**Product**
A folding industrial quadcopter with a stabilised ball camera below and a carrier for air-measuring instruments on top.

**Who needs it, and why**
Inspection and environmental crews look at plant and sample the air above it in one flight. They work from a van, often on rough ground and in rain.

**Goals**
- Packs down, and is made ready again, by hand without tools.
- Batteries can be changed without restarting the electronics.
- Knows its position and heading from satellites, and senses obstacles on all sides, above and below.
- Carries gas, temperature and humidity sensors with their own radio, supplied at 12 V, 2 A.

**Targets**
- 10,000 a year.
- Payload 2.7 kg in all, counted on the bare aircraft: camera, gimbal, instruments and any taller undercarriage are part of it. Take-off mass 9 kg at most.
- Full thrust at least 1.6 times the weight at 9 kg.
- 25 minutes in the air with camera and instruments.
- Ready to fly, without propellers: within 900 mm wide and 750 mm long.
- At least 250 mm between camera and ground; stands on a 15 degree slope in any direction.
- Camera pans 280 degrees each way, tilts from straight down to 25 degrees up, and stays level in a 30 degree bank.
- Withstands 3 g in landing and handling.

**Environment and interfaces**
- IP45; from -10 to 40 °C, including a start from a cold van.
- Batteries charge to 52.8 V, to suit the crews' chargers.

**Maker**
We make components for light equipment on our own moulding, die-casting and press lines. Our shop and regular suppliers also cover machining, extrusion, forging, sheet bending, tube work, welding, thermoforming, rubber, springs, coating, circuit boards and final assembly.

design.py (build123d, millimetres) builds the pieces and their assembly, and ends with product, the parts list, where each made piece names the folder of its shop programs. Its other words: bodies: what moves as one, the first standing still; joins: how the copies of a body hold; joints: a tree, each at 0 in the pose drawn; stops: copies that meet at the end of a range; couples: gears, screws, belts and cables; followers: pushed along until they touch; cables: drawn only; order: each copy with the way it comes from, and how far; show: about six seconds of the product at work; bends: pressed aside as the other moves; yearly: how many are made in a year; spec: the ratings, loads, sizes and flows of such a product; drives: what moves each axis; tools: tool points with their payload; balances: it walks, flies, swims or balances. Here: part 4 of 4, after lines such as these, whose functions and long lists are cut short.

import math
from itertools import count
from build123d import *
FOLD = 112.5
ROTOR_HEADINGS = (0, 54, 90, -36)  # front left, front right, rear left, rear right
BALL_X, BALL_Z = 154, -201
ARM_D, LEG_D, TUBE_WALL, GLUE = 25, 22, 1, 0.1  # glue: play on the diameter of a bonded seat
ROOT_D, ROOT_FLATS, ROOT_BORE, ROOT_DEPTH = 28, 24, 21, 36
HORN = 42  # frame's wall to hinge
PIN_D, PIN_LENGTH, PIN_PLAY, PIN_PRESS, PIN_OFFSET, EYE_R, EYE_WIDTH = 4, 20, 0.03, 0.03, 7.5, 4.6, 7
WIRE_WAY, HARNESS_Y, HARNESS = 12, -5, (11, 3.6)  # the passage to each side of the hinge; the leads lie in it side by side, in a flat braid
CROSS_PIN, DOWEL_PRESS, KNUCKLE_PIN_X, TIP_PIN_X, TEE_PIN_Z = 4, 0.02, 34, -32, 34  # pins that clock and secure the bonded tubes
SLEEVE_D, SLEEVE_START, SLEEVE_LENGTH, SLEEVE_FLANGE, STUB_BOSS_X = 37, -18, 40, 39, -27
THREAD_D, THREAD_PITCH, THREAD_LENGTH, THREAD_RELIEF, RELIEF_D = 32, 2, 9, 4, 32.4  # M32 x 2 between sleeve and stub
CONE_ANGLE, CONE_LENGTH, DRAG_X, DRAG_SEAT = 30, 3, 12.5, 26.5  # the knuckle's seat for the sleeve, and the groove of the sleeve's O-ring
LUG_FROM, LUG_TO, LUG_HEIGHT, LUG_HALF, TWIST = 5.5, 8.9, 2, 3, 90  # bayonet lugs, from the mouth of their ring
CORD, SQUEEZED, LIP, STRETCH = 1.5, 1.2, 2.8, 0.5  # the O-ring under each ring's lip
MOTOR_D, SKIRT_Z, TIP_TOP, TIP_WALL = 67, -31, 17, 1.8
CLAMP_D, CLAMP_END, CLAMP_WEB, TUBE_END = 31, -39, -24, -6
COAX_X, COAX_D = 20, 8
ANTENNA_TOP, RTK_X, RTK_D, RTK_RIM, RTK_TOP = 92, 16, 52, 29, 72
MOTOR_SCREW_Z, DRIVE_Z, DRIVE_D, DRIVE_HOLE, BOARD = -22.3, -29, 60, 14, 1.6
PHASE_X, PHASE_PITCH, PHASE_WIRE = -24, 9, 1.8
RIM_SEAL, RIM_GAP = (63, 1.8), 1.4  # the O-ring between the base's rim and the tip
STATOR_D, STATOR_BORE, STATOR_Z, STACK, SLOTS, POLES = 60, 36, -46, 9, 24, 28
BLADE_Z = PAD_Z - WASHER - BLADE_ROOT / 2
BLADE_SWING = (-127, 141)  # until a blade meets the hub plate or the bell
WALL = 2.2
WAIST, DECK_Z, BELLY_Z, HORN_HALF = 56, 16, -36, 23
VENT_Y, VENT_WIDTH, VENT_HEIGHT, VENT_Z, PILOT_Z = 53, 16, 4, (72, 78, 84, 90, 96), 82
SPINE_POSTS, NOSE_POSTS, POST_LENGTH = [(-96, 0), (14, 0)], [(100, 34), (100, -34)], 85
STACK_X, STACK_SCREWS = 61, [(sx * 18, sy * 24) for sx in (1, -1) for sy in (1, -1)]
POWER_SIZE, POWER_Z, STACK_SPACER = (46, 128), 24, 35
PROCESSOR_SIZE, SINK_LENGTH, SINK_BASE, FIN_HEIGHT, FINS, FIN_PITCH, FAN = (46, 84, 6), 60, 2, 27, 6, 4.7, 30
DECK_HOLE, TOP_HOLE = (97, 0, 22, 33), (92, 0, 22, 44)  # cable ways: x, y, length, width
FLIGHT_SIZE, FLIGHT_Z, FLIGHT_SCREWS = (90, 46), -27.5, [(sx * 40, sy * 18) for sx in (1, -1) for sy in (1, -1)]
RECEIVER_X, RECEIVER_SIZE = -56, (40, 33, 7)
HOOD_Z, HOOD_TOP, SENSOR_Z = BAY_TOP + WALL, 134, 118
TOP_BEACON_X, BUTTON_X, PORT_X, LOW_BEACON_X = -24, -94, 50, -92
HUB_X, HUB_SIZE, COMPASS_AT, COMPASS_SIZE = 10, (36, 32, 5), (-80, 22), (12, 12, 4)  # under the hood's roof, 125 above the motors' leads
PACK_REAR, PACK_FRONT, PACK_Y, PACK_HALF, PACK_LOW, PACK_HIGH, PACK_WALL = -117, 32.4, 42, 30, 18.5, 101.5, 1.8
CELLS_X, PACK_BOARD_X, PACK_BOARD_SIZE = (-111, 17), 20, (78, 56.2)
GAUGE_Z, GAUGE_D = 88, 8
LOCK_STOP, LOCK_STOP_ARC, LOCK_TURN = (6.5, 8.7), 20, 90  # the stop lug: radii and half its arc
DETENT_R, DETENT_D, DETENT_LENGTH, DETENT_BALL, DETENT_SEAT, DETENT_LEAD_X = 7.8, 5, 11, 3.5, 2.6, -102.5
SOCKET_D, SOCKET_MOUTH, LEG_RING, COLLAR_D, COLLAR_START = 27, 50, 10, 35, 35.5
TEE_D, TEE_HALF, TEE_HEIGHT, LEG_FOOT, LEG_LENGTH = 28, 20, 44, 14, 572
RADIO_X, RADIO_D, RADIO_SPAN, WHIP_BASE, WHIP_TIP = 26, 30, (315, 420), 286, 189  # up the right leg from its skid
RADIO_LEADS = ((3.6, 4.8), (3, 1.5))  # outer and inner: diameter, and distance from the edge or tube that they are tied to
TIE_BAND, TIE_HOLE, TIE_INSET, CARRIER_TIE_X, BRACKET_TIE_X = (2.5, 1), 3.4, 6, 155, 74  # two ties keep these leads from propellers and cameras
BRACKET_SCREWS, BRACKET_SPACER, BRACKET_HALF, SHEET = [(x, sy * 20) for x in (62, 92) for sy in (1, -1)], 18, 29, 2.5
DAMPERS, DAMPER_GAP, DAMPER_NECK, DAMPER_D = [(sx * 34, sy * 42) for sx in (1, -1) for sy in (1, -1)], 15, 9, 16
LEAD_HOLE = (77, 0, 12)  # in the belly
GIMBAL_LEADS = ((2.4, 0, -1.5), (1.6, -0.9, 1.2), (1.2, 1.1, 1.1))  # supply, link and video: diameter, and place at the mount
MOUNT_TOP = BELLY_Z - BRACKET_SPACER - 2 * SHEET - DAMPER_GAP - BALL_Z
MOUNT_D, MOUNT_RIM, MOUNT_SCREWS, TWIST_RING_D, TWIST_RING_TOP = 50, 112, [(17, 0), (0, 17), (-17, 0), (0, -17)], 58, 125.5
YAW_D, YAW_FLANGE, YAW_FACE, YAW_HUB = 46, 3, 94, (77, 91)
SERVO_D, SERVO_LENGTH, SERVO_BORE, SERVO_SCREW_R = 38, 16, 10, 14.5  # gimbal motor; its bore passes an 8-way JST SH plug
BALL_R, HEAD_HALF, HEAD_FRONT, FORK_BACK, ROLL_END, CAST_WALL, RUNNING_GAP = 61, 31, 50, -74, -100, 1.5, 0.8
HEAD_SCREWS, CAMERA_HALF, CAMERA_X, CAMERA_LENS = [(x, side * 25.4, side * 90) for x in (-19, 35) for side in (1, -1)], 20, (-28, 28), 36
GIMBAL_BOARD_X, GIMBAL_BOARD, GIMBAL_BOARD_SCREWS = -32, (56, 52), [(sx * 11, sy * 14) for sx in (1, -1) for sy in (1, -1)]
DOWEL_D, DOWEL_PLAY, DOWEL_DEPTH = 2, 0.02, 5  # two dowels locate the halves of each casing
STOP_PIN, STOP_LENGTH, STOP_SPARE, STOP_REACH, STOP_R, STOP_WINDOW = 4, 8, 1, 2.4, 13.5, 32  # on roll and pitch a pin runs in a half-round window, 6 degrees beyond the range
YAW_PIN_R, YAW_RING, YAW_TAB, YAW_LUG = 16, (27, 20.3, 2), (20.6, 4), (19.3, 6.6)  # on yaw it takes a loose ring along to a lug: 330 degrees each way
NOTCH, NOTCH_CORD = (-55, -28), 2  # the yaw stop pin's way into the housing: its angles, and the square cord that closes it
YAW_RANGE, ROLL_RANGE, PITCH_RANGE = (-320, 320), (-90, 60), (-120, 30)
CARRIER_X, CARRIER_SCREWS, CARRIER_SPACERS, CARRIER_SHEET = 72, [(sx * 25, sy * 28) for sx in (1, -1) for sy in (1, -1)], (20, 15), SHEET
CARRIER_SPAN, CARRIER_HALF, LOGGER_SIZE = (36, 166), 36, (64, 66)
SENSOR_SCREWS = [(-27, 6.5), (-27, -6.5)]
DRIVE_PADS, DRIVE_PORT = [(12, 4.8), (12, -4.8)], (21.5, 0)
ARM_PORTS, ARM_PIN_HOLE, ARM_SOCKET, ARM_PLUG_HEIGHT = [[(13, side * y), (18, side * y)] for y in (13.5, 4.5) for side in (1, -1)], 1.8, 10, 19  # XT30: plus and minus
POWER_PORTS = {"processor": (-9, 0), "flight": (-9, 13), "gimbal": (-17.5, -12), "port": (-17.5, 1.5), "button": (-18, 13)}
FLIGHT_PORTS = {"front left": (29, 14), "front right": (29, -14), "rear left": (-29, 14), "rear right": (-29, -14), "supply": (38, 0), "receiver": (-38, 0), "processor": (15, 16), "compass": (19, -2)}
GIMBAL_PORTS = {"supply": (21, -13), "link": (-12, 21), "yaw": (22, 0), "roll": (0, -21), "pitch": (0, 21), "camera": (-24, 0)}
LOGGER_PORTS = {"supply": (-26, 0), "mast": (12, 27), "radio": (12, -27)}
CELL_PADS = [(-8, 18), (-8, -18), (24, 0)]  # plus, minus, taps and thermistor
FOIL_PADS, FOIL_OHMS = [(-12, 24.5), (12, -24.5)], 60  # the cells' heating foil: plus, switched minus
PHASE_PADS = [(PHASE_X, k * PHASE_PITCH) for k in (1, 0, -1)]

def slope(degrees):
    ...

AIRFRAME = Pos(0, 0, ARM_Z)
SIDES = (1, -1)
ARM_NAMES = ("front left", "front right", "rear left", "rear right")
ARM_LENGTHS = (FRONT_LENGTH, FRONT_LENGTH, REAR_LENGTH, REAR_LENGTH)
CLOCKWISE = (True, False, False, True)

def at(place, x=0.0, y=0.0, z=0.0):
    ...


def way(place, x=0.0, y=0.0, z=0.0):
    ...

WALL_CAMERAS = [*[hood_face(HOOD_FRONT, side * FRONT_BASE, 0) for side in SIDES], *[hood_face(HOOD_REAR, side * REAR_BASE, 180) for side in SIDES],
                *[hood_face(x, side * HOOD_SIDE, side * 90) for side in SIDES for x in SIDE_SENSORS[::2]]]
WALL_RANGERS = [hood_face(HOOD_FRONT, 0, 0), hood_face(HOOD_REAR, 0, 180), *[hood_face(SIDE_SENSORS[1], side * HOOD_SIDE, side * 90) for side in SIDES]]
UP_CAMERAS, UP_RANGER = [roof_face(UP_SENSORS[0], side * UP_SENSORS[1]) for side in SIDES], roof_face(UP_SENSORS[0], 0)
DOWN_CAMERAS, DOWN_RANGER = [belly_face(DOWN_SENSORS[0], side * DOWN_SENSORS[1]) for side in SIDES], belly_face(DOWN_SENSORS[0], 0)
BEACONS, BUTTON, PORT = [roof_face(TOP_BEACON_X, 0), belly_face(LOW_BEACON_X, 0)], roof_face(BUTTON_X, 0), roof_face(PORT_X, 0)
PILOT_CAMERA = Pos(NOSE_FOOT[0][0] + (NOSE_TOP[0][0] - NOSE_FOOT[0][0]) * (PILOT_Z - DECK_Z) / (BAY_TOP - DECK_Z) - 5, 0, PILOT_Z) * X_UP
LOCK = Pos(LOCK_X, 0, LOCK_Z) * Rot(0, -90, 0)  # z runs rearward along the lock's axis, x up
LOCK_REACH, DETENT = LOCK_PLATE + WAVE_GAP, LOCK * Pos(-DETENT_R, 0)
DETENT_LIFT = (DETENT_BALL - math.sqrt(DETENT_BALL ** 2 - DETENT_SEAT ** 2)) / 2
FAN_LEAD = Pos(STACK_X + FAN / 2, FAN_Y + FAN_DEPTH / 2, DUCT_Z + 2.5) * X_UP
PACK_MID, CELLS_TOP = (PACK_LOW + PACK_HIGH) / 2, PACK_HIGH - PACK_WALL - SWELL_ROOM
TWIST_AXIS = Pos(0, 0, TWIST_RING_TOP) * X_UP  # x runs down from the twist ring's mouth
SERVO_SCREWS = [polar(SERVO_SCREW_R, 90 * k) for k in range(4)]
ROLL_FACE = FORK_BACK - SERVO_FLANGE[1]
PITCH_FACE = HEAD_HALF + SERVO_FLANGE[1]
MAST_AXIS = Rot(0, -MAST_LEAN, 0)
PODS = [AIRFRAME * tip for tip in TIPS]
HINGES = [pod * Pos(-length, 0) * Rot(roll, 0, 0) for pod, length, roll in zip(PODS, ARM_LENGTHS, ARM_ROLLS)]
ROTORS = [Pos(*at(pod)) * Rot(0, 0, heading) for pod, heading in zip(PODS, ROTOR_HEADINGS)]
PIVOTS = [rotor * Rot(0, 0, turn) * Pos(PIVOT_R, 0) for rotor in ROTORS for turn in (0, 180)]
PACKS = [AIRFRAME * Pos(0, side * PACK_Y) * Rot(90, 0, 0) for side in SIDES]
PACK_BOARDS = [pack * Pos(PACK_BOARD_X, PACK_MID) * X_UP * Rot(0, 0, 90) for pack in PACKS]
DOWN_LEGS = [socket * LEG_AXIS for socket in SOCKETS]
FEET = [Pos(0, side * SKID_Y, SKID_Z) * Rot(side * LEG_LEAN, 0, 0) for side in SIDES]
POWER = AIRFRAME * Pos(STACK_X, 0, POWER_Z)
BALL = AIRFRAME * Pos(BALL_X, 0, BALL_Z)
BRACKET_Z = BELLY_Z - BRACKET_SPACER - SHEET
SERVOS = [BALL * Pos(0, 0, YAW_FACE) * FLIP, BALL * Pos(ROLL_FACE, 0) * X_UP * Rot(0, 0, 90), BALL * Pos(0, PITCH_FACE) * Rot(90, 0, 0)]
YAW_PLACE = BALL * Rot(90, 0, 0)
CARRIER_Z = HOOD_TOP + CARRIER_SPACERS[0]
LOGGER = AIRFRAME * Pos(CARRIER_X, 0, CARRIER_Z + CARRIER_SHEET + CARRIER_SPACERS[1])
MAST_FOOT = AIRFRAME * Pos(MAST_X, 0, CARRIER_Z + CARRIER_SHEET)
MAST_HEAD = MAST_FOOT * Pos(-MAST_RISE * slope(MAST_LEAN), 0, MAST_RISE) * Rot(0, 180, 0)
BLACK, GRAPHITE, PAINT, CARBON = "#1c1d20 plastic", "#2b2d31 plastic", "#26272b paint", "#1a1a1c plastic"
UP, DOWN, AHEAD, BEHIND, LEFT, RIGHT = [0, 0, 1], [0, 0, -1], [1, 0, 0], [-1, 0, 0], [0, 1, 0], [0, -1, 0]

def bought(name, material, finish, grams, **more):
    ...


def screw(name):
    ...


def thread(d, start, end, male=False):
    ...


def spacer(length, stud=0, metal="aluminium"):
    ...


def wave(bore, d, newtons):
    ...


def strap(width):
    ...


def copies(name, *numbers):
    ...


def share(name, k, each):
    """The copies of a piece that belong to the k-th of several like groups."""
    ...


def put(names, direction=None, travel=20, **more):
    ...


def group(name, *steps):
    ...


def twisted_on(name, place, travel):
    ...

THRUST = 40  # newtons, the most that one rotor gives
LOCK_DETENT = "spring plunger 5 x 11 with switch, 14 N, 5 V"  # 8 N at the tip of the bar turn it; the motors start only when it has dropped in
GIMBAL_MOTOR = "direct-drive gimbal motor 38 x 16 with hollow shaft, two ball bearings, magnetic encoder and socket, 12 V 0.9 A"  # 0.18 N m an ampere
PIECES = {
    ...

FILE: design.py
    "Gimbal motor case": bought(GIMBAL_MOTOR, "aluminium", PAINT, 45, threads=[thread(2.5, (x, y, -SERVO_LENGTH), (x, y, 5.5 - SERVO_LENGTH)) for x, y in SERVO_SCREWS]),
    "Gimbal motor output": bought(GIMBAL_MOTOR, "aluminium", "aluminium", 20),
    "Motor bearing outer": {"bought": "BEARING 688"}, "Motor bearing inner": {"bought": "BEARING 688"},
    "Pitch bearing outer": {"bought": "BEARING 688"}, "Pitch bearing inner": {"bought": "BEARING 688"},
    "Hinge pin": {"bought": f"ISO2338 {PIN_D}x{PIN_LENGTH}"}, "Pitch axle": {"bought": "ISO2338 8x18"}, "Shaft clip": {"bought": "DIN6799 6"},
    "Knuckle pin": {"bought": f"ISO2338 {CROSS_PIN}x25"}, "Tip pin": {"bought": f"ISO2338 {CROSS_PIN}x30"}, "Tee pin": {"bought": f"ISO2338 {CROSS_PIN}x25"},
    "Casing dowel": {"bought": f"ISO2338 {DOWEL_D}x8"}, "Stop pin": {"bought": f"ISO2338 {STOP_PIN}x{STOP_LENGTH}"},
    "Fold washer": bought("polyurethane friction washer 4.1 x 9 x 1, 80 Shore A", "rubber", "black rubber", 0.1),  # 300 N on two faces hold a folded arm with 1 N m
    "Leg catch": bought("snap button 5 mm on a hairpin spring clip, 26 wide when free", "spring steel", "stainless steel", 1.6, flexible=True),
    "Payload catch": bought("snap button 5 mm on an open ring spring clip, 52 across when free", "spring steel", "stainless steel", 1.2, flexible=True),
    "Lock detent": bought(LOCK_DETENT, "stainless steel", "stainless steel", 1.2), "Detent plunger": bought(LOCK_DETENT, "stainless steel", "stainless steel", 0.2),
    "Shim": bought("shim ring 8 x 10.5 x 0.5", "stainless steel", "stainless steel", 0.2), "Lock washer": bought("large washer 3.2 x 12 x 1", "stainless steel", "blackened steel", 0.8),
    "Blade washer": bought("nylon thrust washer 8.2 x 14 x 1", "PA6", BLACK, 0.1), "Blade spring": wave(8.2, 14, 30), "Lock spring": wave(6.4, 12, 20), "Bearing spring": wave(8.1, 10.5, 15),
    # The O-rings are greased and squeezed 20%: a sleeve's drags on its bore, so that it can't run off its thread; a bayonet's takes up the end play.
    **{f"{name} O-ring": {"bought": f"ORING {seat - STRETCH:g}x{CORD}"} for name, seat in (("Sleeve", DRAG_SEAT), ("Collar", LEG_D), ("Twist", YAW_D))},
    "Motor O-ring": {"bought": f"ORING {RIM_SEAL[0]}x{RIM_SEAL[1]}"},
    "Frame screw": screw("TAPPING 2.9x13"), "Hood screw": screw("TAPPING 2.9x9.5"), "Lock screw": screw("TAPPING 2.9x9.5"), "Mount screw": screw("TAPPING 2.9x9.5"),
    "Controller screw": screw("TAPPING 2.2x9.5"), "Deck screw": screw("ISO7380 M3x12"), "Stack screw": screw("ISO7380 M3x20"), "Sink screw": screw("ISO7380 M3x16"),
    "Plate screw": screw("ISO7380 M3x8"), "Pod screw": screw("TAPPING 2.9x9.5"), "Motor screw": screw("ISO7380 M3x12"), "Blade screw": screw("ISO7380 M4x18"),
    "RTK screw": screw("ISO7380 M3x8"), "Bracket screw": screw("ISO7380 M3x8"), "Yaw screw": screw("ISO7380 M2.5x6"), "Casing screw": screw("ISO4762 M2.5x8"), "Camera screw": screw("ISO4762 M2x6"),
    "Carrier screw": screw("ISO7380 M3x8"), "Mast screw": screw("ISO7380 M3x12"), "Sensor screw": screw("ISO7380 M3x8"), "Mast nut": {"bought": "ISO10511 M3"},
    "Tie post": spacer(POST_LENGTH), "Stack spacer": spacer(STACK_SPACER), "Bracket spacer": spacer(BRACKET_SPACER),
    "Carrier spacer": spacer(CARRIER_SPACERS[0], 0, "brass"), "Logger spacer": spacer(CARRIER_SPACERS[1], 6, "brass"),
    "Cell stack": bought(f"lithium polymer cell stack 12S 5935 mAh 45.6 V, 52.8 V full, with thermistor, and heating foil of {FOIL_OHMS} ohm with thermal cut-out", "aluminium", "aluminium", 1190),
    "Swell pad": bought("self-adhesive soft foam pad 116 x 40 x 6.4", "foam", "black rubber", 2), "Battery vent": bought("membrane vent plug for a hole of 8", "PA6", BLACK, 0.3),
    "Plug gasket": bought("self-adhesive closed-cell foam gasket 33 x 19 x 1.6", "foam", "black rubber", 0.1),
    "Controller grommet": bought("damping grommet for a hole of 4, with steel sleeve", "silicone", "black rubber", 0.2),
    "Compass": bought("three-axis compass module 3.3 V with two sockets", "PC", BLACK, 1), "Sensor hub": bought("camera and sensor hub module 5 V with flat-lead sockets", "PC", BLACK, 8),
    "Battery plug": bought("blade power plug 60 V 60 A with three signal pins", "PA6", BLACK, 10), "Battery socket": bought("blade power socket 60 V 60 A with three signal pins", "PA6", BLACK, 9),
    "Charge gauge": bought("push button with charge lamps 3.3 V", "PC", "#8a8d92 plastic", 1), "Power button": bought("sealed push button 12 mm, 60 V", "PC", BLACK, 4),
    "Stereo camera": bought("global-shutter camera module 3.3 V", "PC", "#0c0d10 plastic", 4), "Infrared ranger": bought("infrared time-of-flight ranger 3.3 V", "PC", "#0c0d10 plastic", 4),
    "Pilot camera": bought("wide-angle camera module 145 degrees, 5 V", "PC", "#0c0d10 plastic", 12), "Beacon": bought("LED beacon 5 V 1 W", "PC", "#c9ccd0 plastic", 4),
    "Vision and radio processor": bought("vision and radio processor module 12 V 15 W", "aluminium", "aluminium", 60), "RTK receiver": bought("two-antenna RTK receiver module 5 V", "steel", "steel", 20),
    "Grommet": bought("three-lead cable grommet for a hole of 12", "rubber EPDM", "black rubber", 0.9), "Harness bung": bought("tapered bung 23 with a slot for a flat cable", "silicone", "black rubber", 4),
    "Foam grommet": bought("closed-cell foam grommet 25 x 10 with a slot for a flat cable", "foam", "black rubber", 0.3),
    "Drain wick": bought("polyester felt wick 3 x 1, 6 long", "fabric", "white plastic", 0.1),
    "Notch cord": bought(f"square neoprene cord {NOTCH_CORD} x {NOTCH_CORD}, 10 long", "rubber", "black rubber", 0.1),
    "Potting": bought("neutral-cure silicone sealant", "silicone", "black rubber", 0.3), "Mount potting": bought("polyurethane sealant", "rubber", "black rubber", 0.2),
    **{f"{side} vent filter": bought("self-adhesive open-cell dust filter pad, 2 thick", "foam", "black rubber", 0.1) for side in ("Left", "Right")},
    "Fan": bought("fan 30 x 10, 12 V 1 W", "PBT-GF30", BLACK, 8), "Link antenna": bought("dipole antenna 2.4 and 5.8 GHz", "ABS", BLACK, 4),
    "RTK antenna": bought("helix satellite antenna, multi-band", "ABS", "#d8c8a0 plastic", 16),
    "Zoom camera": bought("zoom block camera 12 V 4 W with 3G-SDI output", "aluminium", "#0c0d10 plastic", 150,
                          threads=[thread(2, (x, y, GIMBAL_BOARD_X), (x, y, GIMBAL_BOARD_X + 6)) for x, y in GIMBAL_BOARD_SCREWS]),
    "Payload socket": bought("spring-contact socket, 12 ways and one coaxial contact, 4 A", "PA6", BLACK, 4), "Payload plug": bought("spring-contact plug, 12 ways and one coaxial contact, 4 A", "PA6", BLACK, 4),
    "Port adapter": bought("USB-C expansion adapter 12 V 2 A", "ABS", GRAPHITE, 22),
    "Gas sensor": bought("two-cell gas sensor module 5 V", "ABS", "#d2281e plastic", 22),
    "Air sensor": bought("temperature and humidity sensor 3.3 V with brass inserts", "ABS", BLACK, 4, threads=[thread(3, (0, y, 0), (0, y, -5.5)) for _, y in SENSOR_SCREWS]),
    "Leg radio": bought("telemetry radio with whip antenna 12 V 2 W", "aluminium", GRAPHITE, 95),
    "Radio strap": strap(7), "Wide strap": strap(24), "Whip strap": strap(7), "Lead strap": strap(7), "Foot strap": strap(22),
    "Cable tie": bought(f"cable tie {TIE_BAND[0]} x 100, weather-resistant, 80 N", "PA6", BLACK, 0.1, flexible=True),
}

BODIES, JOINS, JOINTS, COUPLES, STOPS, DRIVES, ORDER = {"frame": ["Lower frame-1"]}, [], [], [], [], [], []

# ---------------------------------------------------------------- arms and rotors
# To fold an arm, its blades are laid together and turned clear: heading of the blades from the arm, with the arm open.
STOWED = (0, 0, 90, -90)
# A sleeve is screwed hand tight, 3 N m and 420 N, onto the knuckle's cone. Thread and cone leave no play, so the sleeve itself carries what full thrust
# asks beyond that preload: 4.6 N m about a rear hinge's pin, 12 N m across a front one's.
SLEEVE_CLEAR, SLEEVE_LEAD = 44, THREAD_PITCH / 360
blade_numbers = {True: count(1), False: count(1)}
blade_steps, stowing = [], []
for k, (name, pod, hinge, length) in enumerate(zip(ARM_NAMES, PODS, HINGES, ARM_LENGTHS)):
    n, m, front, out, back = k + 1, k % 2 + 1, k < 2, way(pod, 1), way(pod, -1)
    tube, lamp = (f"{'Front' if front else 'Rear'} {piece}-{m}" for piece in ("arm tube", "lamp lens"))
    aerial = [f"{piece}-{m}" for piece in (("Link antenna", "Antenna cover") if front else ("RTK base", "RTK antenna", "RTK cap"))]
    outers, inners = share("Motor bearing outer", k, 2), share("Motor bearing inner", k, 2)
    aerial_screws, fold_washers = share("Pod screw" if front else "RTK screw", k % 2, 2), share("Fold washer", k, 2)
    BODIES[f"{name} arm"] = [*[f"{piece}-{n}" for piece in ("Knuckle", "Knuckle pin", "Sleeve O-ring", "Harness bung", "Tip housing", "Tip pin", "Motor drive", "Motor base", "Motor O-ring",
                                                             "Stator", "Potting")], tube, lamp, *aerial, *aerial_screws, *outers, *fold_washers, *share("Motor screw", k, 4)]
    BODIES[f"{name} sleeve"] = [f"Lock sleeve-{n}"]
    BODIES[f"{name} rotor"] = [*[f"{piece}-{n}" for piece in ("Bell", "Magnet ring", "Motor shaft", "Bearing spring", "Shim", "Shaft clip", "Hub plate")], *inners, *share("Pivot bush", k, 2),
                               *share("Blade washer", k, 4), *share("Blade spring", k, 2), *share("Blade screw", k, 2)]
    JOINS += [[f"Hinge pin-{n}", f"Arm stub-{n}", "press"], [tube, f"Knuckle-{n}", "glue"], [f"Tip housing-{n}", tube, "glue"],
              [lamp, f"Tip housing-{n}", "glue"], [f"Sleeve O-ring-{n}", f"Knuckle-{n}", "press"], [f"Stator-{n}", f"Motor base-{n}", "glue"], [f"Magnet ring-{n}", f"Bell-{n}", "glue"],
              [f"Harness bung-{n}", tube, "press"], [f"Foam grommet-{n}", f"Arm stub-{n}", "press"], [f"Potting-{n}", f"Motor base-{n}", "glue"],
              [f"Motor shaft-{n}", f"Bell-{n}", "press"], [f"Shaft clip-{n}", f"Motor shaft-{n}", "snap"], *[[ring_, f"Motor base-{n}", "press"] for ring_ in outers],
              [f"Knuckle pin-{n}", f"Knuckle-{n}", "press"], [f"Tip pin-{n}", f"Tip housing-{n}", "press"], *[[washer, f"Knuckle-{n}", "glue"] for washer in fold_washers],
              *[[ring_, f"Motor shaft-{n}", "glue"] for ring_ in inners]]  # retaining compound, which sets under the bearing spring's preload
    JOINS += [[aerial[0], f"Tip housing-{n}", "glue"]] if front else [[part, aerial[0], "glue"] for part in aerial[1:]]
    stow = {f"{name} blade 1": 90, f"{name} blade 2": -90, f"{name} rotor": (math.degrees(math.atan2(out[1], out[0])) + STOWED[k] - ROTOR_HEADINGS[k] - 90) % 360,
            f"{name} sleeve.turn": SLEEVE_CLEAR / SLEEVE_LEAD}
    stowing.append(stow)
    to_tip = length + CLAMP_END - SLEEVE_START - SLEEVE_LENGTH
    JOINTS += [{"name": f"{name} arm", "type": "hinge", "on": "frame", "moves": f"{name} arm", "at": at(hinge, 0, PIN_OFFSET), "axis": way(hinge, z=1), "range": [0, FOLD],
                "after": stow, "holds_by": [fold_washers[0], f"Arm stub-{n}"]},
               {"name": f"{name} sleeve", "type": "turn-slide", "on": f"{name} arm", "moves": f"{name} sleeve", "at": at(hinge), "axis": out,
                "range": {"turn": [0, to_tip / SLEEVE_LEAD], "slide": [0, to_tip]}, "holds_by": [f"Sleeve O-ring-{n}", f"Lock sleeve-{n}"]},
               {"name": f"{name} rotor", "type": "hinge", "on": f"{name} arm", "moves": f"{name} rotor", "at": at(pod, z=STATOR_Z + STACK / 2), "axis": UP}]
    COUPLES.append({"follows": f"{name} sleeve.slide", "drive": f"{name} sleeve.turn", "ratio": SLEEVE_LEAD, "between": [f"Lock sleeve-{n}", f"Arm stub-{n}"]})
    STOPS += [{"joint": f"{name} arm", "at": angle, "between": [f"Knuckle-{n}", f"Arm stub-{n}"]} for angle in (0, FOLD)]
    DRIVES.append({"joint": f"{name} rotor", "by": [f"Stator-{n}", f"Magnet ring-{n}"], "rated": 0.65, "peak": 1.3, "speed": 24000, "brake": False})
    blades = [f"Blade {'CW' if CLOCKWISE[k] else 'CCW'}-{next(blade_numbers[CLOCKWISE[k]])}" for _ in SIDES]
    for j, blade in enumerate(blades):
        BODIES[f"{name} blade {j + 1}"] = [blade]
        JOINTS.append({"name": f"{name} blade {j + 1}", "type": "hinge", "on": f"{name} rotor", "moves": f"{name} blade {j + 1}", "at": at(PIVOTS[2 * k + j], z=BLADE_Z), "axis": UP,
                       "range": [-BLADE_SWING[1], -BLADE_SWING[0]] if CLOCKWISE[k] else list(BLADE_SWING), "holds_by": [f"Blade washer-{4 * k + 2 * j + 2}", blade]})
    washers = share("Blade washer", k, 4)
    ORDER += [group(f"{name} rotor", put(f"Bell-{n}"), put(f"Motor shaft-{n}", UP, 30), put(f"Magnet ring-{n}", UP)),
              group(f"{name} motor", put(f"Motor base-{n}"), put([outers[0], inners[0]], UP), put([outers[1], inners[1]], DOWN), put(f"Stator-{n}", DOWN), put(f"Potting-{n}", in_place="poured"),
                    put(f"@{name} rotor", DOWN, 35),
                    put(f"Bearing spring-{n}", UP), put(f"Shim-{n}", UP), put(f"Shaft clip-{n}", way(ROTORS[k], -1), 12), put(f"Motor O-ring-{n}", UP), put(f"Motor drive-{n}", UP)),
              group(f"{name} knuckle", put(f"Knuckle-{n}"), *[put(washer, way(hinge, z=side)) for washer, side in zip(fold_washers, SIDES)], put(f"Sleeve O-ring-{n}", out, 45),
                    put(tube, out, 40), put(f"Knuckle pin-{n}", way(hinge, z=1), 30)),
              group(f"{name} arm", put(f"Arm stub-{n}"), put(f"Foam grommet-{n}", back), put(f"@{name} knuckle", out), put(f"Hinge pin-{n}", way(hinge, z=1), 30),
                    put(f"Lock sleeve-{n}", out, length + 30), put(f"Harness bung-{n}", out), put(f"Tip housing-{n}", out, 40), put(f"Tip pin-{n}", UP, 35), put(lamp, out),
                    *([put(aerial[0], UP), put(aerial[1], UP, 80), put(aerial_screws, DOWN, 60)] if front else []),
                    put(f"@{name} motor", DOWN, 30), put(share("Motor screw", k, 4), UP, 60),
                    *([] if front else [put(aerial[0], UP), put(aerial_screws, UP, 30), put(aerial[1], UP), put(aerial[2], UP, 45)]))]
    blade_steps += [put(share("Pivot bush", k, 2), DOWN), put(washers[::2], DOWN), put(blades, DOWN), put(washers[1::2], DOWN), put(share("Blade spring", k, 2), DOWN),
                        put(f"Hub plate-{n}", DOWN), put(share("Blade screw", k, 2), DOWN)]
for k in range(2):  # a front arm folds after the rear one on its side
    stowing[k].update({**stowing[k + 2], f"{ARM_NAMES[k + 2]} arm": FOLD})

# ---------------------------------------------------------------- body
HOOD_SENSORS = [*zip(copies("Stereo camera", *range(1, 11)), WALL_CAMERAS + UP_CAMERAS), *zip(copies("Infrared ranger", *range(1, 6)), [*WALL_RANGERS, UP_RANGER]),
                ("Beacon-1", BEACONS[0]), ("Power button-1", BUTTON)]
VENT_FILTERS, PLUG_GASKETS, DUCT_FLOORS = ["Left vent filter-1", "Right vent filter-1"], copies("Plug gasket", 1, 2), copies("Duct floor", 1, 2)
HOOD_MODULES = ["Sensor hub-1", *copies("Compass", 1, 2)]
BELLY_SENSORS = [*zip(copies("Stereo camera", 11, 12), DOWN_CAMERAS), ("Infrared ranger-6", DOWN_RANGER), ("Beacon-2", BEACONS[1])]
JOINS += [*[[name, "Sensor hood-1", "glue"] for name, _ in HOOD_SENSORS], *[[name, "Lower frame-1", "glue"] for name, _ in BELLY_SENSORS],
          *[[wick, "Lower frame-1", "glue"] for wick in share("Drain wick", 0, 4)],
          ["Grommet-1", "Lower frame-1", "snap"], ["Port adapter-1", "Sensor hood-1", "glue"], ["Pilot camera-1", "Nose shell-1", "glue"], ["RTK receiver-1", "Upper frame-1", "glue"],
          *[[part, "Air duct-1", "glue"] for part in ("Fan-1", *DUCT_FLOORS)], *[[part, "Sensor hood-1", "glue"] for part in HOOD_MODULES], ["Lock detent-1", "Battery spine-1", "glue"],
          *[[socket, "Power board-1", "solder"] for socket in copies("Battery socket", 1, 2)], ["Gas sensor-1", "Logger board-1", "solder"],
          *[[foot, "Mast tube-1", "glue"] for foot in copies("Mast foot", 1, 2)], *[[socket, "Cross tube-1", "glue"] for socket in copies("Leg socket", 1, 2)],
          *[[pad, "Nose shell-1", "glue"] for pad in VENT_FILTERS + PLUG_GASKETS]]
BODIES.update({"battery lock": ["Lock bar-1"], "lock detent": ["Detent plunger-1"]})
JOINTS.append({"name": "battery lock", "type": "hinge", "on": "frame", "moves": "battery lock", "at": at(AIRFRAME * LOCK), "axis": BEHIND, "range": [0, LOCK_TURN], "holds_by": ["Lock spring-1", "Lock bar-1"]})
JOINTS.append({"name": "lock detent", "type": "slide", "on": "frame", "moves": "lock detent", "at": at(AIRFRAME * DETENT), "axis": AHEAD, "range": [0, DETENT_LIFT + 0.05]})
FOLLOWERS = [{"joint": "lock detent", "between": ["Detent plunger-1", "Lock bar-1"], "toward": -1}]
STOPS += [{"joint": "battery lock", "at": angle, "between": ["Lock bar-1", "Battery spine-1"]} for angle in (0, LOCK_TURN)]
ORDER += [put("Lower frame-1"), put("Grommet-1", DOWN), put(share("Drain wick", 0, 4), UP), put([name for name, _ in BELLY_SENSORS], UP, 60),
          group("flight controller", put("Flight controller-1"), put(share("Controller grommet", 0, 4), UP)), put("@flight controller", UP, 50), put(share("Controller screw", 0, 4), UP, 50),
          put(share("Bracket spacer", 0, 4), DOWN), put(share("Bracket screw", 0, 4), UP, 50), *[put(f"@{name} arm", UP, 100) for name in ARM_NAMES],
          group("leg bridge", put("Leg socket-1"), put("Cross tube-1", RIGHT, 30), put("Leg socket-2", RIGHT, 30)), put("@leg bridge", UP, 80),
          group("power board", put("Power board-1"), put(copies("Battery socket", 1, 2), UP)),
          group("deck", put("Upper frame-1"), put("RTK receiver-1", DOWN), put("Battery spine-1", UP), put("Nose shell-1", UP, 100), put(VENT_FILTERS, path=[[-8, 0, 0], [0, 0, 70]]),
                put(PLUG_GASKETS, BEHIND), put(["Lock detent-1", "Detent plunger-1"], BEHIND), put(share("Tie post", 0, 4), UP, 100),
                put(share("Deck screw", 0, 4), DOWN, 30), put("@power board", UP, 100), put(share("Stack spacer", 0, 4), UP, 100), put(share("Stack screw", 0, 4), DOWN, 40)),
          put("@deck", UP, 40), put(share("Frame screw", 0, 16), DOWN, 60), put("Pilot camera-1", path=[[-10, 0, 0], [0, 0, 50]]),
          put("Vision and radio processor-1", UP, 70), put("Heat sink-1", UP, 70),
          group("duct", put("Air duct-1"), put("Fan-1", DOWN, 40), put(DUCT_FLOORS, DOWN)), put("@duct", UP, 50), put(share("Sink screw", 0, 4), UP, 70),
          put("Top plate-1", UP), put(share("Plate screw", 0, 4), UP),
          group("hood", put("Sensor hood-1"), *[put(name, path=[way(face, z=-9), [0, 0, -30]]) for name, face in HOOD_SENSORS], put(HOOD_MODULES, DOWN, 30), put("Port adapter-1", UP),
                put(share("Carrier spacer", 0, 4), UP), put(share("Carrier screw", 0, 4), DOWN, 40)),
          put("@hood", UP, 30), put(share("Hood screw", 0, 6), UP, 40),
          group("mast", put("Carrier plate-1"), put("Mast foot-1", UP), put(share("Mast screw", 0, 4), UP), put(share("Mast nut", 0, 4), DOWN), put("Mast tube-1", way(MAST_AXIS, z=1), 30),
                group("mast head", put("Mast foot-2"), put("Air sensor-1", UP), put(copies("Sensor screw", 1, 2), DOWN)), put("@mast head", way(MAST_AXIS, z=1), 30)),
          put("@mast", UP), put(share("Logger spacer", 0, 4), UP), group("logger", put("Logger board-1"), put("Gas sensor-1", UP)), put("@logger", UP), put(share("Carrier screw", 1, 4), UP)]

# ---------------------------------------------------------------- legs
STRAPS = [f"{name} strap-1" for name in ("Radio", "Wide", "Whip", "Lead", "Foot")]
for k, (name, leg, foot) in enumerate(zip(("left", "right"), DOWN_LEGS, FEET)):
    n, down = k + 1, way(leg, 1)
    BODIES[f"{name} leg"] = [*[f"{piece}-{n}" for piece in ("Leg tube", "Leg ring", "Leg catch", "Collar O-ring", "Skid tee", "Tee pin", "Skid tube")], *share("Skid cap", k, 2),
                             *(["Leg radio-1", *STRAPS] if k else [])]
    BODIES[f"{name} collar"] = [f"Leg collar-{n}"]
    JOINS += [[f"Leg ring-{n}", f"Leg tube-{n}", "glue"], [f"Collar O-ring-{n}", f"Leg tube-{n}", "press"], [f"Skid tee-{n}", f"Leg tube-{n}", "glue"],
              [f"Leg catch-{n}", f"Leg tube-{n}", "snap"], [f"Tee pin-{n}", f"Skid tee-{n}", "press"],
              [f"Skid tube-{n}", f"Skid tee-{n}", "glue"], *[[cap_, f"Skid tube-{n}", "press"] for cap_ in share("Skid cap", k, 2)]]
    JOINTS += [{"name": f"{name} leg", "type": "slide", "on": "frame", "moves": f"{name} leg", "at": at(leg, SOCKET_MOUTH), "axis": down, "range": [0, 40], "comes_out": True, "lifted": True,
                "after": {f"{name} collar": TWIST}, "holds_by": [f"Leg collar-{n}", f"Leg socket-{n}"]},
               {"name": f"{name} collar", "type": "hinge", "on": f"{name} leg", "moves": f"{name} collar", "at": at(leg, SOCKET_MOUTH), "axis": down, "range": [0, TWIST],
                "holds_by": [f"Collar O-ring-{n}", f"Leg collar-{n}"]}]
    ORDER += [group(f"{name} strut", put(f"Leg tube-{n}"), put(f"Leg ring-{n}", way(leg, -1), 50), put(f"Leg catch-{n}", way(leg, -1), 70), put(f"Collar O-ring-{n}", down, LEG_LENGTH)),
              put(f"@{name} strut", down, 50), twisted_on(f"Leg collar-{n}", leg, LEG_LENGTH),
              group(f"{name} skid", put(f"Skid tee-{n}"), put(f"Skid tube-{n}", AHEAD, 300), put(f"Skid cap-{2 * k + 1}", AHEAD, 30), put(f"Skid cap-{2 * k + 2}", BEHIND, 30)),
              put(f"@{name} skid", down, 40), put(f"Tee pin-{n}", way(leg, y=1), 30)]
JOINS += [*[[name, "Leg tube-2", "tie"] for name in STRAPS], *[[name, "Leg radio-1", "tie"] for name in STRAPS[:3]]]
ORDER += [put("Leg radio-1", AHEAD), put(STRAPS, in_place="tied")]

# ---------------------------------------------------------------- gimbal
BODIES.update({"gimbal base": ["Yaw housing-1", "Notch cord-1", "Gimbal motor case-1", "Payload plug-1", "Twist O-ring-1", *share("Yaw screw", 0, 4)], "twist ring": ["Twist ring-1"],
               "yaw arm": ["Yaw arm right-1", "Yaw arm left-1", "Gimbal motor output-1", "Gimbal motor case-2", *copies("Casing screw", 1, 2), *share("Casing dowel", 0, 2), "Stop pin-1"],
               "stop ring": ["Stop ring-1"],
               "fork": ["Fork upper-1", "Fork lower-1", "Gimbal motor output-2", "Gimbal motor case-3", "Pitch bearing outer-1", *copies("Casing screw", 3, 4, 5, 6),
                        *share("Casing dowel", 1, 2), "Stop pin-2"],
               "camera head": ["Head upper-1", "Head lower-1", "Gimbal motor output-3", "Pitch bearing inner-1", "Pitch axle-1", "Zoom camera-1", "Gimbal board-1",
                               *share("Camera screw", 0, 4), *copies("Casing screw", 7, 8, 9, 10), *share("Casing dowel", 2, 2), "Stop pin-3"]})
JOINS += [*[[damper_, part, "snap"] for damper_ in share("Damper", 0, 4) for part in ("Gimbal bracket-1", "Damper plate-1")], ["Payload socket-1", "Payload mount-1", "glue"],
          ["Payload plug-1", "Yaw housing-1", "glue"], ["Twist O-ring-1", "Yaw housing-1", "press"], ["Notch cord-1", "Yaw housing-1", "glue"], ["Pitch bearing inner-1", "Pitch axle-1", "press"],
          ["Mount potting-1", "Payload mount-1", "glue"], ["Payload catch-1", "Payload mount-1", "snap"], ["Stop pin-2", "Fork lower-1", "press"], ["Stop pin-3", "Head lower-1", "press"]]
# Flats key the gimbal's motors and collars carry them; epoxy beds them, the camera and the idler in one half of each casing, on a mandrel that lines up the axis.
BEDDED = {"Yaw arm right-1": ("Gimbal motor output-1", "Gimbal motor case-2", "Stop pin-1"), "Fork lower-1": ("Gimbal motor output-2", "Gimbal motor case-3", "Pitch bearing outer-1"),
          "Head lower-1": ("Gimbal motor output-3", "Pitch axle-1", "Zoom camera-1")}
JOINS += [[part, casing_half, "glue"] for k, (casing_half, parts) in enumerate(BEDDED.items()) for part in (*parts, *share("Casing dowel", k, 2))]
# At power-up the yaw axis runs to its stop, and so learns which turn it is on.
RING_SWING = 180 - math.degrees(math.asin((STOP_PIN + YAW_TAB[1]) / 2 / YAW_PIN_R))
JOINTS += [{"name": "gimbal release", "type": "slide", "on": "frame", "moves": "gimbal base", "at": at(BALL, z=MOUNT_RIM), "axis": DOWN, "range": [0, 20], "comes_out": True,
            "after": {"twist ring": TWIST}, "holds_by": ["Twist ring-1", "Payload mount-1"]},
           {"name": "twist ring", "type": "hinge", "on": "gimbal base", "moves": "twist ring", "at": at(BALL, z=MOUNT_RIM), "axis": DOWN, "range": [0, TWIST], "holds_by": ["Twist O-ring-1", "Twist ring-1"]},
           {"name": "gimbal yaw", "type": "hinge", "on": "gimbal base", "moves": "yaw arm", "at": at(SERVOS[0]), "axis": UP, "range": list(YAW_RANGE)},
           {"name": "stop ring", "type": "hinge", "on": "yaw arm", "moves": "stop ring", "at": at(BALL, z=YAW_HUB[1] + 1), "axis": UP, "range": [-RING_SWING, RING_SWING]},
           {"name": "gimbal roll", "type": "hinge", "on": "yaw arm", "moves": "fork", "at": at(SERVOS[1]), "axis": AHEAD, "range": list(ROLL_RANGE)},
           {"name": "gimbal pitch", "type": "hinge", "on": "fork", "moves": "camera head", "at": at(BALL), "axis": RIGHT, "range": list(PITCH_RANGE)}]
STOPS += [{"joint": "stop ring", "at": side * RING_SWING, "between": ["Stop ring-1", "Stop pin-1"]} for side in SIDES]
FOLLOWERS.append({"joint": "stop ring", "between": ["Stop ring-1", "Yaw housing-1"], "pushed": True})
DRIVES += [{"joint": f"gimbal {axis}", "by": [f"Gimbal motor case-{n}", f"Gimbal motor output-{n}"], "rated": 0.1, "peak": 0.16, "speed": 90, "brake": False}
           for n, axis in enumerate(("yaw", "roll", "pitch"), 1)]
servo_units = [[f"Gimbal motor case-{n}", f"Gimbal motor output-{n}"] for n in (1, 2, 3)]
ORDER += [group("camera", put("Zoom camera-1"), put("Gimbal board-1", BEHIND), put(share("Camera screw", 0, 4), BEHIND)),
          group("idler", put("Pitch axle-1"), put(["Pitch bearing outer-1", "Pitch bearing inner-1"], RIGHT)),
          group("head", put("Head lower-1"), put("Stop pin-3", LEFT), put(share("Casing dowel", 2, 2), UP), put("@camera", UP, 60), put(servo_units[2], UP, 40),
                put("@idler", UP, 40), put("Head upper-1", UP, 60), put(copies("Casing screw", 7, 8, 9, 10), DOWN, 70)),
          group("fork", put("Fork lower-1"), put("Stop pin-2", BEHIND), put(share("Casing dowel", 1, 2), UP), put("@head", UP, 120), put(servo_units[1], UP, 80),
                put("Fork upper-1", UP, 70), put(copies("Casing screw", 3, 4, 5, 6), DOWN, 70)),
          group("mount", put("Payload mount-1"), put("Payload socket-1", DOWN), put("Mount potting-1", in_place="poured"), put("Payload catch-1", DOWN, 30),
                put("Damper plate-1", UP), put(share("Mount screw", 0, 4), UP), put(share("Damper", 0, 4), UP)),
          group("yaw drive", put("Yaw housing-1"), put(servo_units[0], DOWN, 30), put(share("Yaw screw", 0, 4), UP), put("Payload plug-1", UP), put("Twist O-ring-1", DOWN, 30), put("@mount", UP),
                twisted_on("Twist ring-1", BALL * TWIST_AXIS, 45), put("Stop ring-1", DOWN)),
          group("gimbal", put("Yaw arm right-1"), put(["Stop pin-1", *share("Casing dowel", 0, 2)], LEFT), put("@fork", LEFT, 130), put("@yaw drive", LEFT, 90),
                put("Yaw arm left-1", LEFT, 80), put(copies("Casing screw", 1, 2), LEFT, 30),
                put("Notch cord-1", way(BALL * Rot(0, 0, sum(NOTCH) / 2), 1))),
          put("Gimbal bracket-1", DOWN), put(share("Bracket screw", 1, 4), DOWN), put("@gimbal", DOWN, 30), *blade_steps]

# ---------------------------------------------------------------- batteries
for k, name in enumerate(("left", "right")):
    n = k + 1
    BODIES[f"{name} battery"] = [f"{piece}-{n}" for piece in ("Battery case left", "Battery case right", "Cell stack", "Battery board", "Battery plug", "Charge gauge", "Swell pad", "Battery vent")]
    JOINS += [[f"Battery case left-{n}", f"Battery case right-{n}", "weld"], [f"Cell stack-{n}", f"Battery case left-{n}", "glue"], [f"Battery plug-{n}", f"Battery board-{n}", "solder"],
              *[[f"{piece}-{n}", f"Battery case left-{n}", "glue"] for piece in ("Charge gauge", "Battery vent")], [f"Swell pad-{n}", f"Cell stack-{n}", "glue"]]
    JOINTS.append({"name": f"{name} battery", "type": "slide", "on": "frame", "moves": f"{name} battery", "at": at(PACKS[k], 0, PACK_MID), "axis": BEHIND, "range": [0, 170], "comes_out": True,
                   "after": {"battery lock": LOCK_TURN}, "holds_by": ["Lock bar-1", f"Battery case {'right' if k == 0 else 'left'}-{n}"]})
    ORDER += [group(f"{name} battery board", put(f"Battery board-{n}"), put(f"Battery plug-{n}", AHEAD)), group(f"{name} cells", put(f"Cell stack-{n}"), put(f"Swell pad-{n}", UP)),
              group(f"{name} battery", put(f"Battery case left-{n}"), put(f"@{name} cells", RIGHT, 60), put(f"@{name} battery board", RIGHT, 60),
                    put([f"Charge gauge-{n}", f"Battery vent-{n}"], RIGHT), put(f"Battery case right-{n}", RIGHT, 40)), put(f"@{name} battery", BEHIND, 180)]
ORDER += [put(name, BEHIND) for name in ("Lock bar-1", "Lock spring-1", "Lock washer-1", "Lock screw-1")]

# ---------------------------------------------------------------- cables
# Battery rail, 52.8 V, 17 A in a hover and 60 A at most: two packs, each behind its board's fuse, precharge and switches -> sockets -> power board.
#   Rotors 1-4: a 20 A fuse, an XT30 plug and a red and a black 14 AWG wire (15 A) to the motor drive in each tip, which limits its three phase wires to 17 A by a shunt;
#   a signal lead from the flight controller to each drive, which also lights the tip's lamp. No brakes, no encoders: the drives read the phases.
# Three 12 V rails of 3.5 A, each from its own current-limited converter on the power board:
#   Processor, 1.4 A with its fan: 5 V and flat leads to the pilot camera, the belly's sensors and the hood's hub; from the hub to the hood's sensors and the lock's switch.
#   Gimbal, 3.1 A: through mount and hollow shafts to the gimbal board. Yaw, roll and pitch: one lead each, phases and encoder, from its three drivers.
#     The zoom camera has supply and control from that board; its video runs by a coax through the shafts and the mount's coaxial contact to the processor.
#   Expansion port, 2 A: logger board -> gas sensor, air sensor on the mast, leg radio.
# 5 V, 1 A, from the power board: flight controller (0.7 A) -> RTK receiver and two compasses; coax from the receiver to the rear tips, and from the processor to the front tips.
# In each pack, 0.9 A from the cells: a 2 A fuse -> heating foil with its cut-out -> a switch that the board's controller works by the thermistor.
# There is no stop button: the pilot's stick command stops the drives. The power button lays the packs' plus, which is never switched, on their wake pins.
# The hood's four leads and the receiver's three are long enough to be plugged with hood or deck held aside. The arms' leads are plugged from above, before the processor goes in.
# The gimbal's leads have a plug at each end: they are plugged in the open head and threaded outward through each motor as it is laid in.
CABLES = []
RED, DARK, GREY = "#d2281e rubber", "black rubber", "#77797d rubber"


def cable(d, finish, *legs):
    """A cable along corner points, each leg (body, place, points); the corners are bent to three diameters' radius or more."""
    corners = [(body, Vector(at(place, *point))) for body, place, points in legs for point in points]
    runs = [(b - a).normalized() for (_, a), (_, b) in zip(corners, corners[1:])]
    room = [(b - a).length * (0.48 if 0 < k < len(runs) - 1 else 0.9) for k, ((_, a), (_, b)) in enumerate(zip(corners, corners[1:]))]
    through = [(*corners[0], runs[0])]
    for k, (body, corner) in enumerate(corners[1:-1]):
        reach = min(5 * d * slope(runs[k].get_angle(runs[k + 1]) / 2), room[k], room[k + 1])
        through += [(body, corner - runs[k] * reach, runs[k]), (body, corner + runs[k + 1] * reach, runs[k + 1])] if reach > 0.2 else [(body, corner, runs[k])]
    through.append((*corners[-1], runs[-1]))
    CABLES.append({"d": d, "finish": finish, "through": [[body, [round(v, 2) for v in point], [round(v, 3) for v in run]] for body, point, run in through]})


def framed(*points):
    return "frame", AIRFRAME, points


def through_arm(k, z, whole=True):
    """From inside the frame through stub, hinge, tube and bung, z off the middle of the braid. Folding bends the leads round 12 mm, four of their diameters,
    and draws 25 mm out of two slack turns in the tube."""
    start, end, arm = -HORN - ROOT_DEPTH, ARM_LENGTHS[k] + TUBE_END, f"{ARM_NAMES[k]} arm"
    turns = [at(Rot(60 * step, 0, 0), 72 + 10 * step, -8.5, z) for step in range(13)]
    beyond = [*turns, (end - 28, HARNESS_Y, z), (end + 2, HARNESS_Y, z)] if whole else []
    return [("frame", HINGES[k], [(start - 14, HARNESS_Y, z), (-30, HARNESS_Y, z)]), (arm, HINGES[k], [(52, HARNESS_Y, z), *beyond])]


def bight(k, off):
    """Where an arm's leads turn in the belly."""
    side = SIDES[k % 2]
    return [(84 + off, side * 24, -25)] if k < 2 else [(-70, side * (9 + off), -20), (-88, side * (11 + off), -20)]


POWER_TOP, FLIGHT_TOP, PLUG_HEIGHT = POWER_Z + BOARD + 4, FLIGHT_Z + BOARD + 4, 4
PROCESSOR_EDGE, PROCESSOR_MID, RISER_X = STACK_X + PROCESSOR_SIZE[0] / 2, POWER_Z + BOARD + STACK_SPACER + PROCESSOR_SIZE[2] / 2, 94
DRIVE_TOP, UNDER_TUBE, HOOD_LANE = DRIVE_Z + BOARD, -ARM_D / 2 - 4, 114


def to_processor(y, low):
    """Up through the deck and into the processor's front edge."""
    return [(RISER_X + 2, y, low), (RISER_X + 2, y, PROCESSOR_MID), (PROCESSOR_EDGE, y, PROCESSOR_MID)]


def from_receiver(y):
    """A service loop under the deck."""
    return [(RECEIVER_X, y, DECK_Z - WALL - RECEIVER_SIZE[2]), (RECEIVER_X, y, 0), (RECEIVER_X - 44, y, 0), (RECEIVER_X - 44, y, -10), (RECEIVER_X + 4, y, -10)]

for k, (name, pod) in enumerate(zip(ARM_NAMES, PODS)):
    arm, side = f"{name} arm", SIDES[k % 2]
    cable(HARNESS[1], DARK, *through_arm(k, 0, False))  # flat braid
    for (x, y), pad, finish, z in zip(ARM_PORTS[k], DRIVE_PADS, (RED, DARK), (1.4, -1.4)):
        plug_top, down = POWER_Z + BOARD + ARM_PLUG_HEIGHT, DECK_HOLE[0] + 5 + z
        over = [(STACK_X + x, y, POWER_Z + BOARD + ARM_SOCKET), (STACK_X + x, y, plug_top + 12 + z), (down, y, plug_top + 12 + z)]
        lane = [(down, y, -25)] if k < 2 else [(down, y, UNDER_TUBE), (60, y + side * 2 + z, UNDER_TUBE), (-40, y + side * 2 + z, UNDER_TUBE)]
        cable(2.8, finish, framed(*over, *lane, *bight(k, z)), *through_arm(k, z), (arm, pod, [(*pad, 0), (*pad, DRIVE_TOP)]))
    x, y = FLIGHT_PORTS[name]
    cable(2, GREY, framed((x, y, FLIGHT_TOP), (x, y, -1), (1.8 * x, y + side * 3, -1), *bight(k, 4)), *through_arm(k, 3.8),
          (arm, pod, [(*DRIVE_PORT, -2), (*DRIVE_PORT, DRIVE_TOP + PLUG_HEIGHT)]))
    source = to_processor(side * 12.5, -25)[::-1] if k < 2 else [*from_receiver(side * 8), (RECEIVER_X + 4, side * 6, -20)]
    cable(1.4, DARK, framed(*source, *bight(k, -4)), *through_arm(k, -3.5), (arm, pod, [(COAX_X, 0, 1), (COAX_X, 0, TIP_TOP - 5 if k < 2 else RTK_RIM + 2)]))
    for pad in PHASE_PADS:
        cable(PHASE_WIRE, DARK, (arm, pod, [(*pad, DRIVE_Z), (*pad, STATOR_Z + STACK + 1.8)]))


def from_power(port, y, high=50):
    """From a plug on the power board forward to the riser, between the arms' plugs."""
    x, across = POWER_PORTS[port]
    return [(STACK_X + x, across, POWER_TOP), (STACK_X + x, across, high), (STACK_X + 10, y, high), (RISER_X, y, high)]


def into_hood(y, socket):
    """Up through the top plate, once round a service loop on it, and up into a socket under the roof."""
    side, low = math.copysign(1, y), HOOD_LANE - 3
    return [(RISER_X, y, HOOD_LANE), (20, y, low), (20, y + side * 18, low), (76, y + side * 18, low), (76, y - side * 4, HOOD_LANE + 3), (*socket[:2], HOOD_LANE + 2), socket]


HUB_LOW, COMPASS_LOW = HOOD_TOP - WALL - HUB_SIZE[2], HOOD_TOP - WALL - COMPASS_SIZE[2]
for lane, (name, face) in enumerate(sorted(HOOD_SENSORS[:-1], key=lambda sensor: sensor[1].position.Y)):
    x, y = HUB_X + math.copysign(14, face.position.X - HUB_X), 1.8 * lane - 13.5
    cable(0.8, GREY, framed(at(face, z=-8 if name != "Beacon-1" else -6), at(face, z=-15), (x, y, SENSOR_Z), (x, y, HUB_LOW)))
DETENT_TAIL = at(DETENT, z=-DETENT_LENGTH)
cable(1, GREY, framed(DETENT_TAIL, (DETENT_LEAD_X, 0, DETENT_TAIL[2]), (DETENT_LEAD_X, 0, HOOD_LANE), (HUB_X - 6, 0, HOOD_LANE), (HUB_X - 6, 0, HUB_LOW)))
cable(1, GREY, framed((PROCESSOR_EDGE, 16, PROCESSOR_MID), (RISER_X, 16, PROCESSOR_MID), *into_hood(16, (HUB_X, 8, HUB_LOW))))
cable(1.2, GREY, framed(*from_power("button", 18), *into_hood(18, at(BUTTON, z=-8))))
cable(2, RED, framed(*from_power("port", -18), *into_hood(-18, (PORT_X, 0, HOOD_TOP - WALL - 4))))
(x, y), (compass_x, compass_y) = FLIGHT_PORTS["compass"], COMPASS_AT
cable(1.4, GREY, framed((x, y, FLIGHT_TOP), (x, y, -4), (RISER_X, y, -4), *into_hood(y, (compass_x + 3, -compass_y, COMPASS_LOW))))
cable(1.4, GREY, framed(*[(compass_x - 3, side * compass_y, COMPASS_LOW - drop) for side, drop in ((-1, 0), (-1, 7), (1, 7), (1, 0))]))
for y, (name, face) in zip((3, -3, 1, -1), BELLY_SENSORS):
    cable(0.8, GREY, framed(at(face, z=-8 if name != "Beacon-2" else -6), at(face, z=-19), (-52, y, UNDER_TUBE), *to_processor(y, UNDER_TUBE)))
cable(1, GREY, framed(at(PILOT_CAMERA, z=-14), (RISER_X + 8, 0, PILOT_Z), (RISER_X + 8, 0, PROCESSOR_MID - 1), (PROCESSOR_EDGE, 0, PROCESSOR_MID - 1)))
cable(1.5, RED, framed(at(FAN_LEAD), at(FAN_LEAD, z=16), (STACK_X + FAN / 2 + 16, 20, PROCESSOR_MID), (PROCESSOR_EDGE, 20, PROCESSOR_MID)))
x, y = POWER_PORTS["processor"]
cable(2.4, RED, ("frame", POWER, [(x, y, BOARD + PLUG_HEIGHT), (x, y, BOARD + STACK_SPACER)]))
x, y = FLIGHT_PORTS["supply"]
cable(2, RED, framed(*from_power("flight", 9), (RISER_X, 9, -7), (x, y, -7), (x, y, FLIGHT_TOP)))
x, y = FLIGHT_PORTS["processor"]
cable(2, GREY, framed((x, y, FLIGHT_TOP), (x, y, -10), *to_processor(7, -10)))
x, y = FLIGHT_PORTS["receiver"]
for finish, off in ((RED, 1.25), (GREY, 0), (DARK, -1.25)):
    cable(1.2, finish, framed(*from_receiver(off), (x, y + off, -10), (x, y + off, FLIGHT_TOP)))

SOCKET_TOP, UNDER_BRACKET = BALL_Z + MOUNT_TOP - WALL, BRACKET_Z - 6
for (d, x, y), finish, source in zip(GIMBAL_LEADS, (RED, GREY, DARK), ([*from_power("gimbal", -9), (RISER_X, -9, -16)], to_processor(-7, -16)[::-1], to_processor(-5, -16)[::-1])):
    cable(d, finish, framed(*source, (LEAD_HOLE[0] + 2 * x, 2 * y, -18), (LEAD_HOLE[0] + 2 * x, 2 * y, UNDER_BRACKET), (BALL_X - 30, 8 * y + 2 * x, UNDER_BRACKET - 3),
                            (BALL_X + x, y, UNDER_BRACKET + 1), (BALL_X + x, y, SOCKET_TOP - 2)))
for x, y in (DAMPERS[0], DAMPERS[3]):  # steel safety cords through two dampers and round both plates
    low, high, out = MOUNT_TOP - 7, MOUNT_TOP + 2 * SHEET + DAMPER_GAP + 7, y + math.copysign(15, y)
    cable(1, "steel", ("frame", BALL, [(x, out, MOUNT_TOP + 9), (x, out, high), (x, y, high), (x, y, low), (x, out, low), (x, out, MOUNT_TOP + 9)]))

ROLL_REAR, PITCH_REAR = ROLL_FACE - SERVO_LENGTH, PITCH_FACE + SERVO_LENGTH
for port, finish, off in (("video", DARK, 3), ("supply", RED, 2), ("supply", DARK, 1), ("link", GREY, 0), ("yaw", GREY, -1), ("roll", GREY, -2), ("pitch", GREY, -3)):
    up, across = GIMBAL_PORTS.get(port, (0, 0))
    to_board = [(-30, across, 33), (GIMBAL_BOARD_X - 13, across, 31), (GIMBAL_BOARD_X - 13, across, up), (GIMBAL_BOARD_X - BOARD - PLUG_HEIGHT, across, up)]
    head = ("camera head", BALL, [(0, HEAD_HALF, off), (0, CAMERA_HALF + 2.6, off), (off, CAMERA_HALF + 2, 16), (-10, 16, 26 + off),
                                  *([(-20, 0, 29), (-20, 0, CAMERA_HALF)] if port == "video" else to_board)])
    fork = [(FORK_BACK, 0, off), (FORK_BACK + 8, 0, off), (FORK_BACK + 7.5, 20, off), (-47, 47, off), (-26, 52.5, off), (0, PITCH_REAR + 5.5, off)]
    loop = [(0, 81, off), (11, 81, off), (6, 81, off - 11), (-8, 82, off - 8)]  # slack in the hub, which the yaw's twist draws on
    arm = [(0, YAW_HUB[1], off), *loop, (-24, 86.5, 3.5 + off), (-35, 86.8, 3.5 + off), (-43, 77, 3.5 + off), (-93, 27, 3.5 + off), (ROLL_END + 3.5, 16, off), (ROLL_END + 3.5, 0, off)]
    top = [(x, YAW_FACE + SERVO_LENGTH + 0.6, off) for x in (SERVO_BORE / 2 + 0.3, 1.2)] if port == "yaw" else [(0, MOUNT_RIM + 1, 0.8 * off)]
    from_mount = [("gimbal base", YAW_PLACE, top), ("yaw arm", YAW_PLACE, arm), ("fork", BALL, fork)]
    start = {"roll": [("yaw arm", BALL, [(ROLL_REAR, -11, off), (ROLL_END + 2.5, -11, off), (ROLL_END + 2.5, 0, off)]), ("fork", BALL, fork)],
             "pitch": [("fork", BALL, [(11, PITCH_REAR, off), (11, PITCH_REAR + 6, off), (0, PITCH_REAR + 6, off)])]}.get(port, from_mount)
    cable(1, finish, *start, head)
up, across = GIMBAL_PORTS["camera"]
cable(0.6, GREY, ("camera head", BALL, [(CAMERA_X[0] + 6, across, -CAMERA_HALF), (CAMERA_X[0] + 6, across, -31), (GIMBAL_BOARD_X - 10, across, -31), (GIMBAL_BOARD_X - 10, across, up),
                                        (GIMBAL_BOARD_X - BOARD - PLUG_HEIGHT, across, up)]))

for name, board, pack in zip(("left battery", "right battery"), PACK_BOARDS, PACKS):
    for (x, y), d, finish in zip(CELL_PADS + FOIL_PADS, (3, 3, 1, 1.4, 1.4), (RED, DARK, GREY, RED, DARK)):
        cable(d, finish, (name, board, [(x, y, CELLS_X[1] - PACK_BOARD_X), (x, y, 0)]))
    cable(0.6, GREY, (name, pack, [(PACK_REAR + 3.5, GAUGE_Z + 6, 0), (PACK_REAR + 3.5, PACK_HIGH - 4.5, 0), (PACK_REAR + 4, PACK_HIGH - 4.5, 23),
                                   (PACK_BOARD_X - 2, PACK_HIGH - 6, 23)]), (name, board, [(CELL_PADS[2][0], 6, -2), (CELL_PADS[2][0], 6, 0)]))

LOGGER_TOP = BOARD + PLUG_HEIGHT
ADAPTER = at(LOGGER.inverse() * AIRFRAME, PORT_X - 14, 0, HOOD_TOP + 7)
for finish, y in ((RED, 2), (DARK, -2)):
    x, across = LOGGER_PORTS["supply"]
    cable(2.6, finish, ("frame", LOGGER, [(ADAPTER[0], y, ADAPTER[2]), (-58, 3 * y, ADAPTER[2]), (-58, 3 * y, 16), (x, across + y, 16), (x, across + y, LOGGER_TOP)]))
x, y = LOGGER_PORTS["mast"]
cable(3, DARK, ("frame", LOGGER, [(x, y, LOGGER_TOP), (x, y, 26), (52, 22, 24), (56, 18, 4), (76, 16, 0)]), ("frame", MAST_FOOT, [(-6, 16, 36), (-36, 17, 62), (-40, 17, 96)]),
      ("frame", MAST_HEAD, [(-8, 20, -3), (SENSOR_SCREWS[0][0], 20, -3), (SENSOR_SCREWS[0][0], 12, -3)]))
x, y = LOGGER_PORTS["radio"]
CARRIER_MID, BRACKET_MID, CABLE_TIES = CARRIER_Z + SHEET / 2, BRACKET_Z + SHEET / 2, copies("Cable tie", 1, 2)
for (d, out), finish, off in zip(RADIO_LEADS, (DARK, RED), (0, 4.5)):
    high, low, on_leg = -CARRIER_HALF - out, -BRACKET_HALF - out, LEG_D / 2 + out
    cable(d, finish, ("frame", LOGGER, [(x, y + off / 2, LOGGER_TOP), (x, y + off / 2, 28 - off)]),
          framed((135, -30 + off, 188 - off), (170, high, CARRIER_MID + 24), (170, high, CARRIER_MID), (136, high, CARRIER_MID), (136, -49 - out, 102), (128, low, -37),
                 (BRACKET_TIE_X + 6, low, BRACKET_MID), (BRACKET_TIE_X - 20 + out / 2, low, BRACKET_MID)),
          ("right leg", FEET[1], [(on_leg, 0, 500), (on_leg, 0, 470), (RADIO_X - off + 2, 0, 445), (RADIO_X - off + 2, 0, RADIO_SPAN[1])]))
JOINS += [[tie, part, "tie"] for tie, part in zip(CABLE_TIES, ("Carrier plate-1", "Gimbal bracket-1"))]
ORDER.append(put(CABLE_TIES, in_place="tied"))


def spun(turns):
    return {f"{name} rotor": turns * (-360 if clockwise else 360) for name, clockwise in zip(ARM_NAMES, CLOCKWISE)}


product = {
    "name": "Industrial quadcopter with gimbal camera", "yearly": 10000, "balances": True,
    "pieces": PIECES, "bodies": BODIES, "joins": JOINS, "joints": JOINTS, "couples": COUPLES, "stops": STOPS, "drives": DRIVES, "order": ORDER, "cables": CABLES,
    "followers": FOLLOWERS, "bends": [["Leg catch-1", "Leg collar-1"], ["Leg catch-2", "Leg collar-2"], ["Payload catch-1", "Twist ring-1"]],
    "tools": [{"on": "Lower frame-1", "at": at(AIRFRAME, z=BELLY_Z), "payload_kg": 2.7}],
    "show": [{"move": spun(1), "seconds": 1}, {"move": {**spun(4), "gimbal yaw": 70, "gimbal pitch": -30}, "seconds": 1.2, "steady": True},
             {"move": {**spun(8), "gimbal yaw": -110, "gimbal pitch": -90, "gimbal roll": 20}, "seconds": 1.8, "steady": True},
             {"move": {**spun(11), "gimbal yaw": -40, "gimbal pitch": 15, "gimbal roll": -20}, "seconds": 1.2, "steady": True},
             {"move": {**spun(12), "gimbal yaw": 0, "gimbal pitch": 0, "gimbal roll": 0}, "seconds": 1}],
    # IP45: lipped seams, gaskets at the battery plugs and motors, potted leads, a cooling duct apart from the boards, drains in the belly, lacquered boards.
    "spec": {"grams": 7530, "volts": 52.8, "ip": 45, "loads": [{"on": f"Bell-{n}", "newtons": THRUST, "way": UP} for n in (1, 3)]},
}
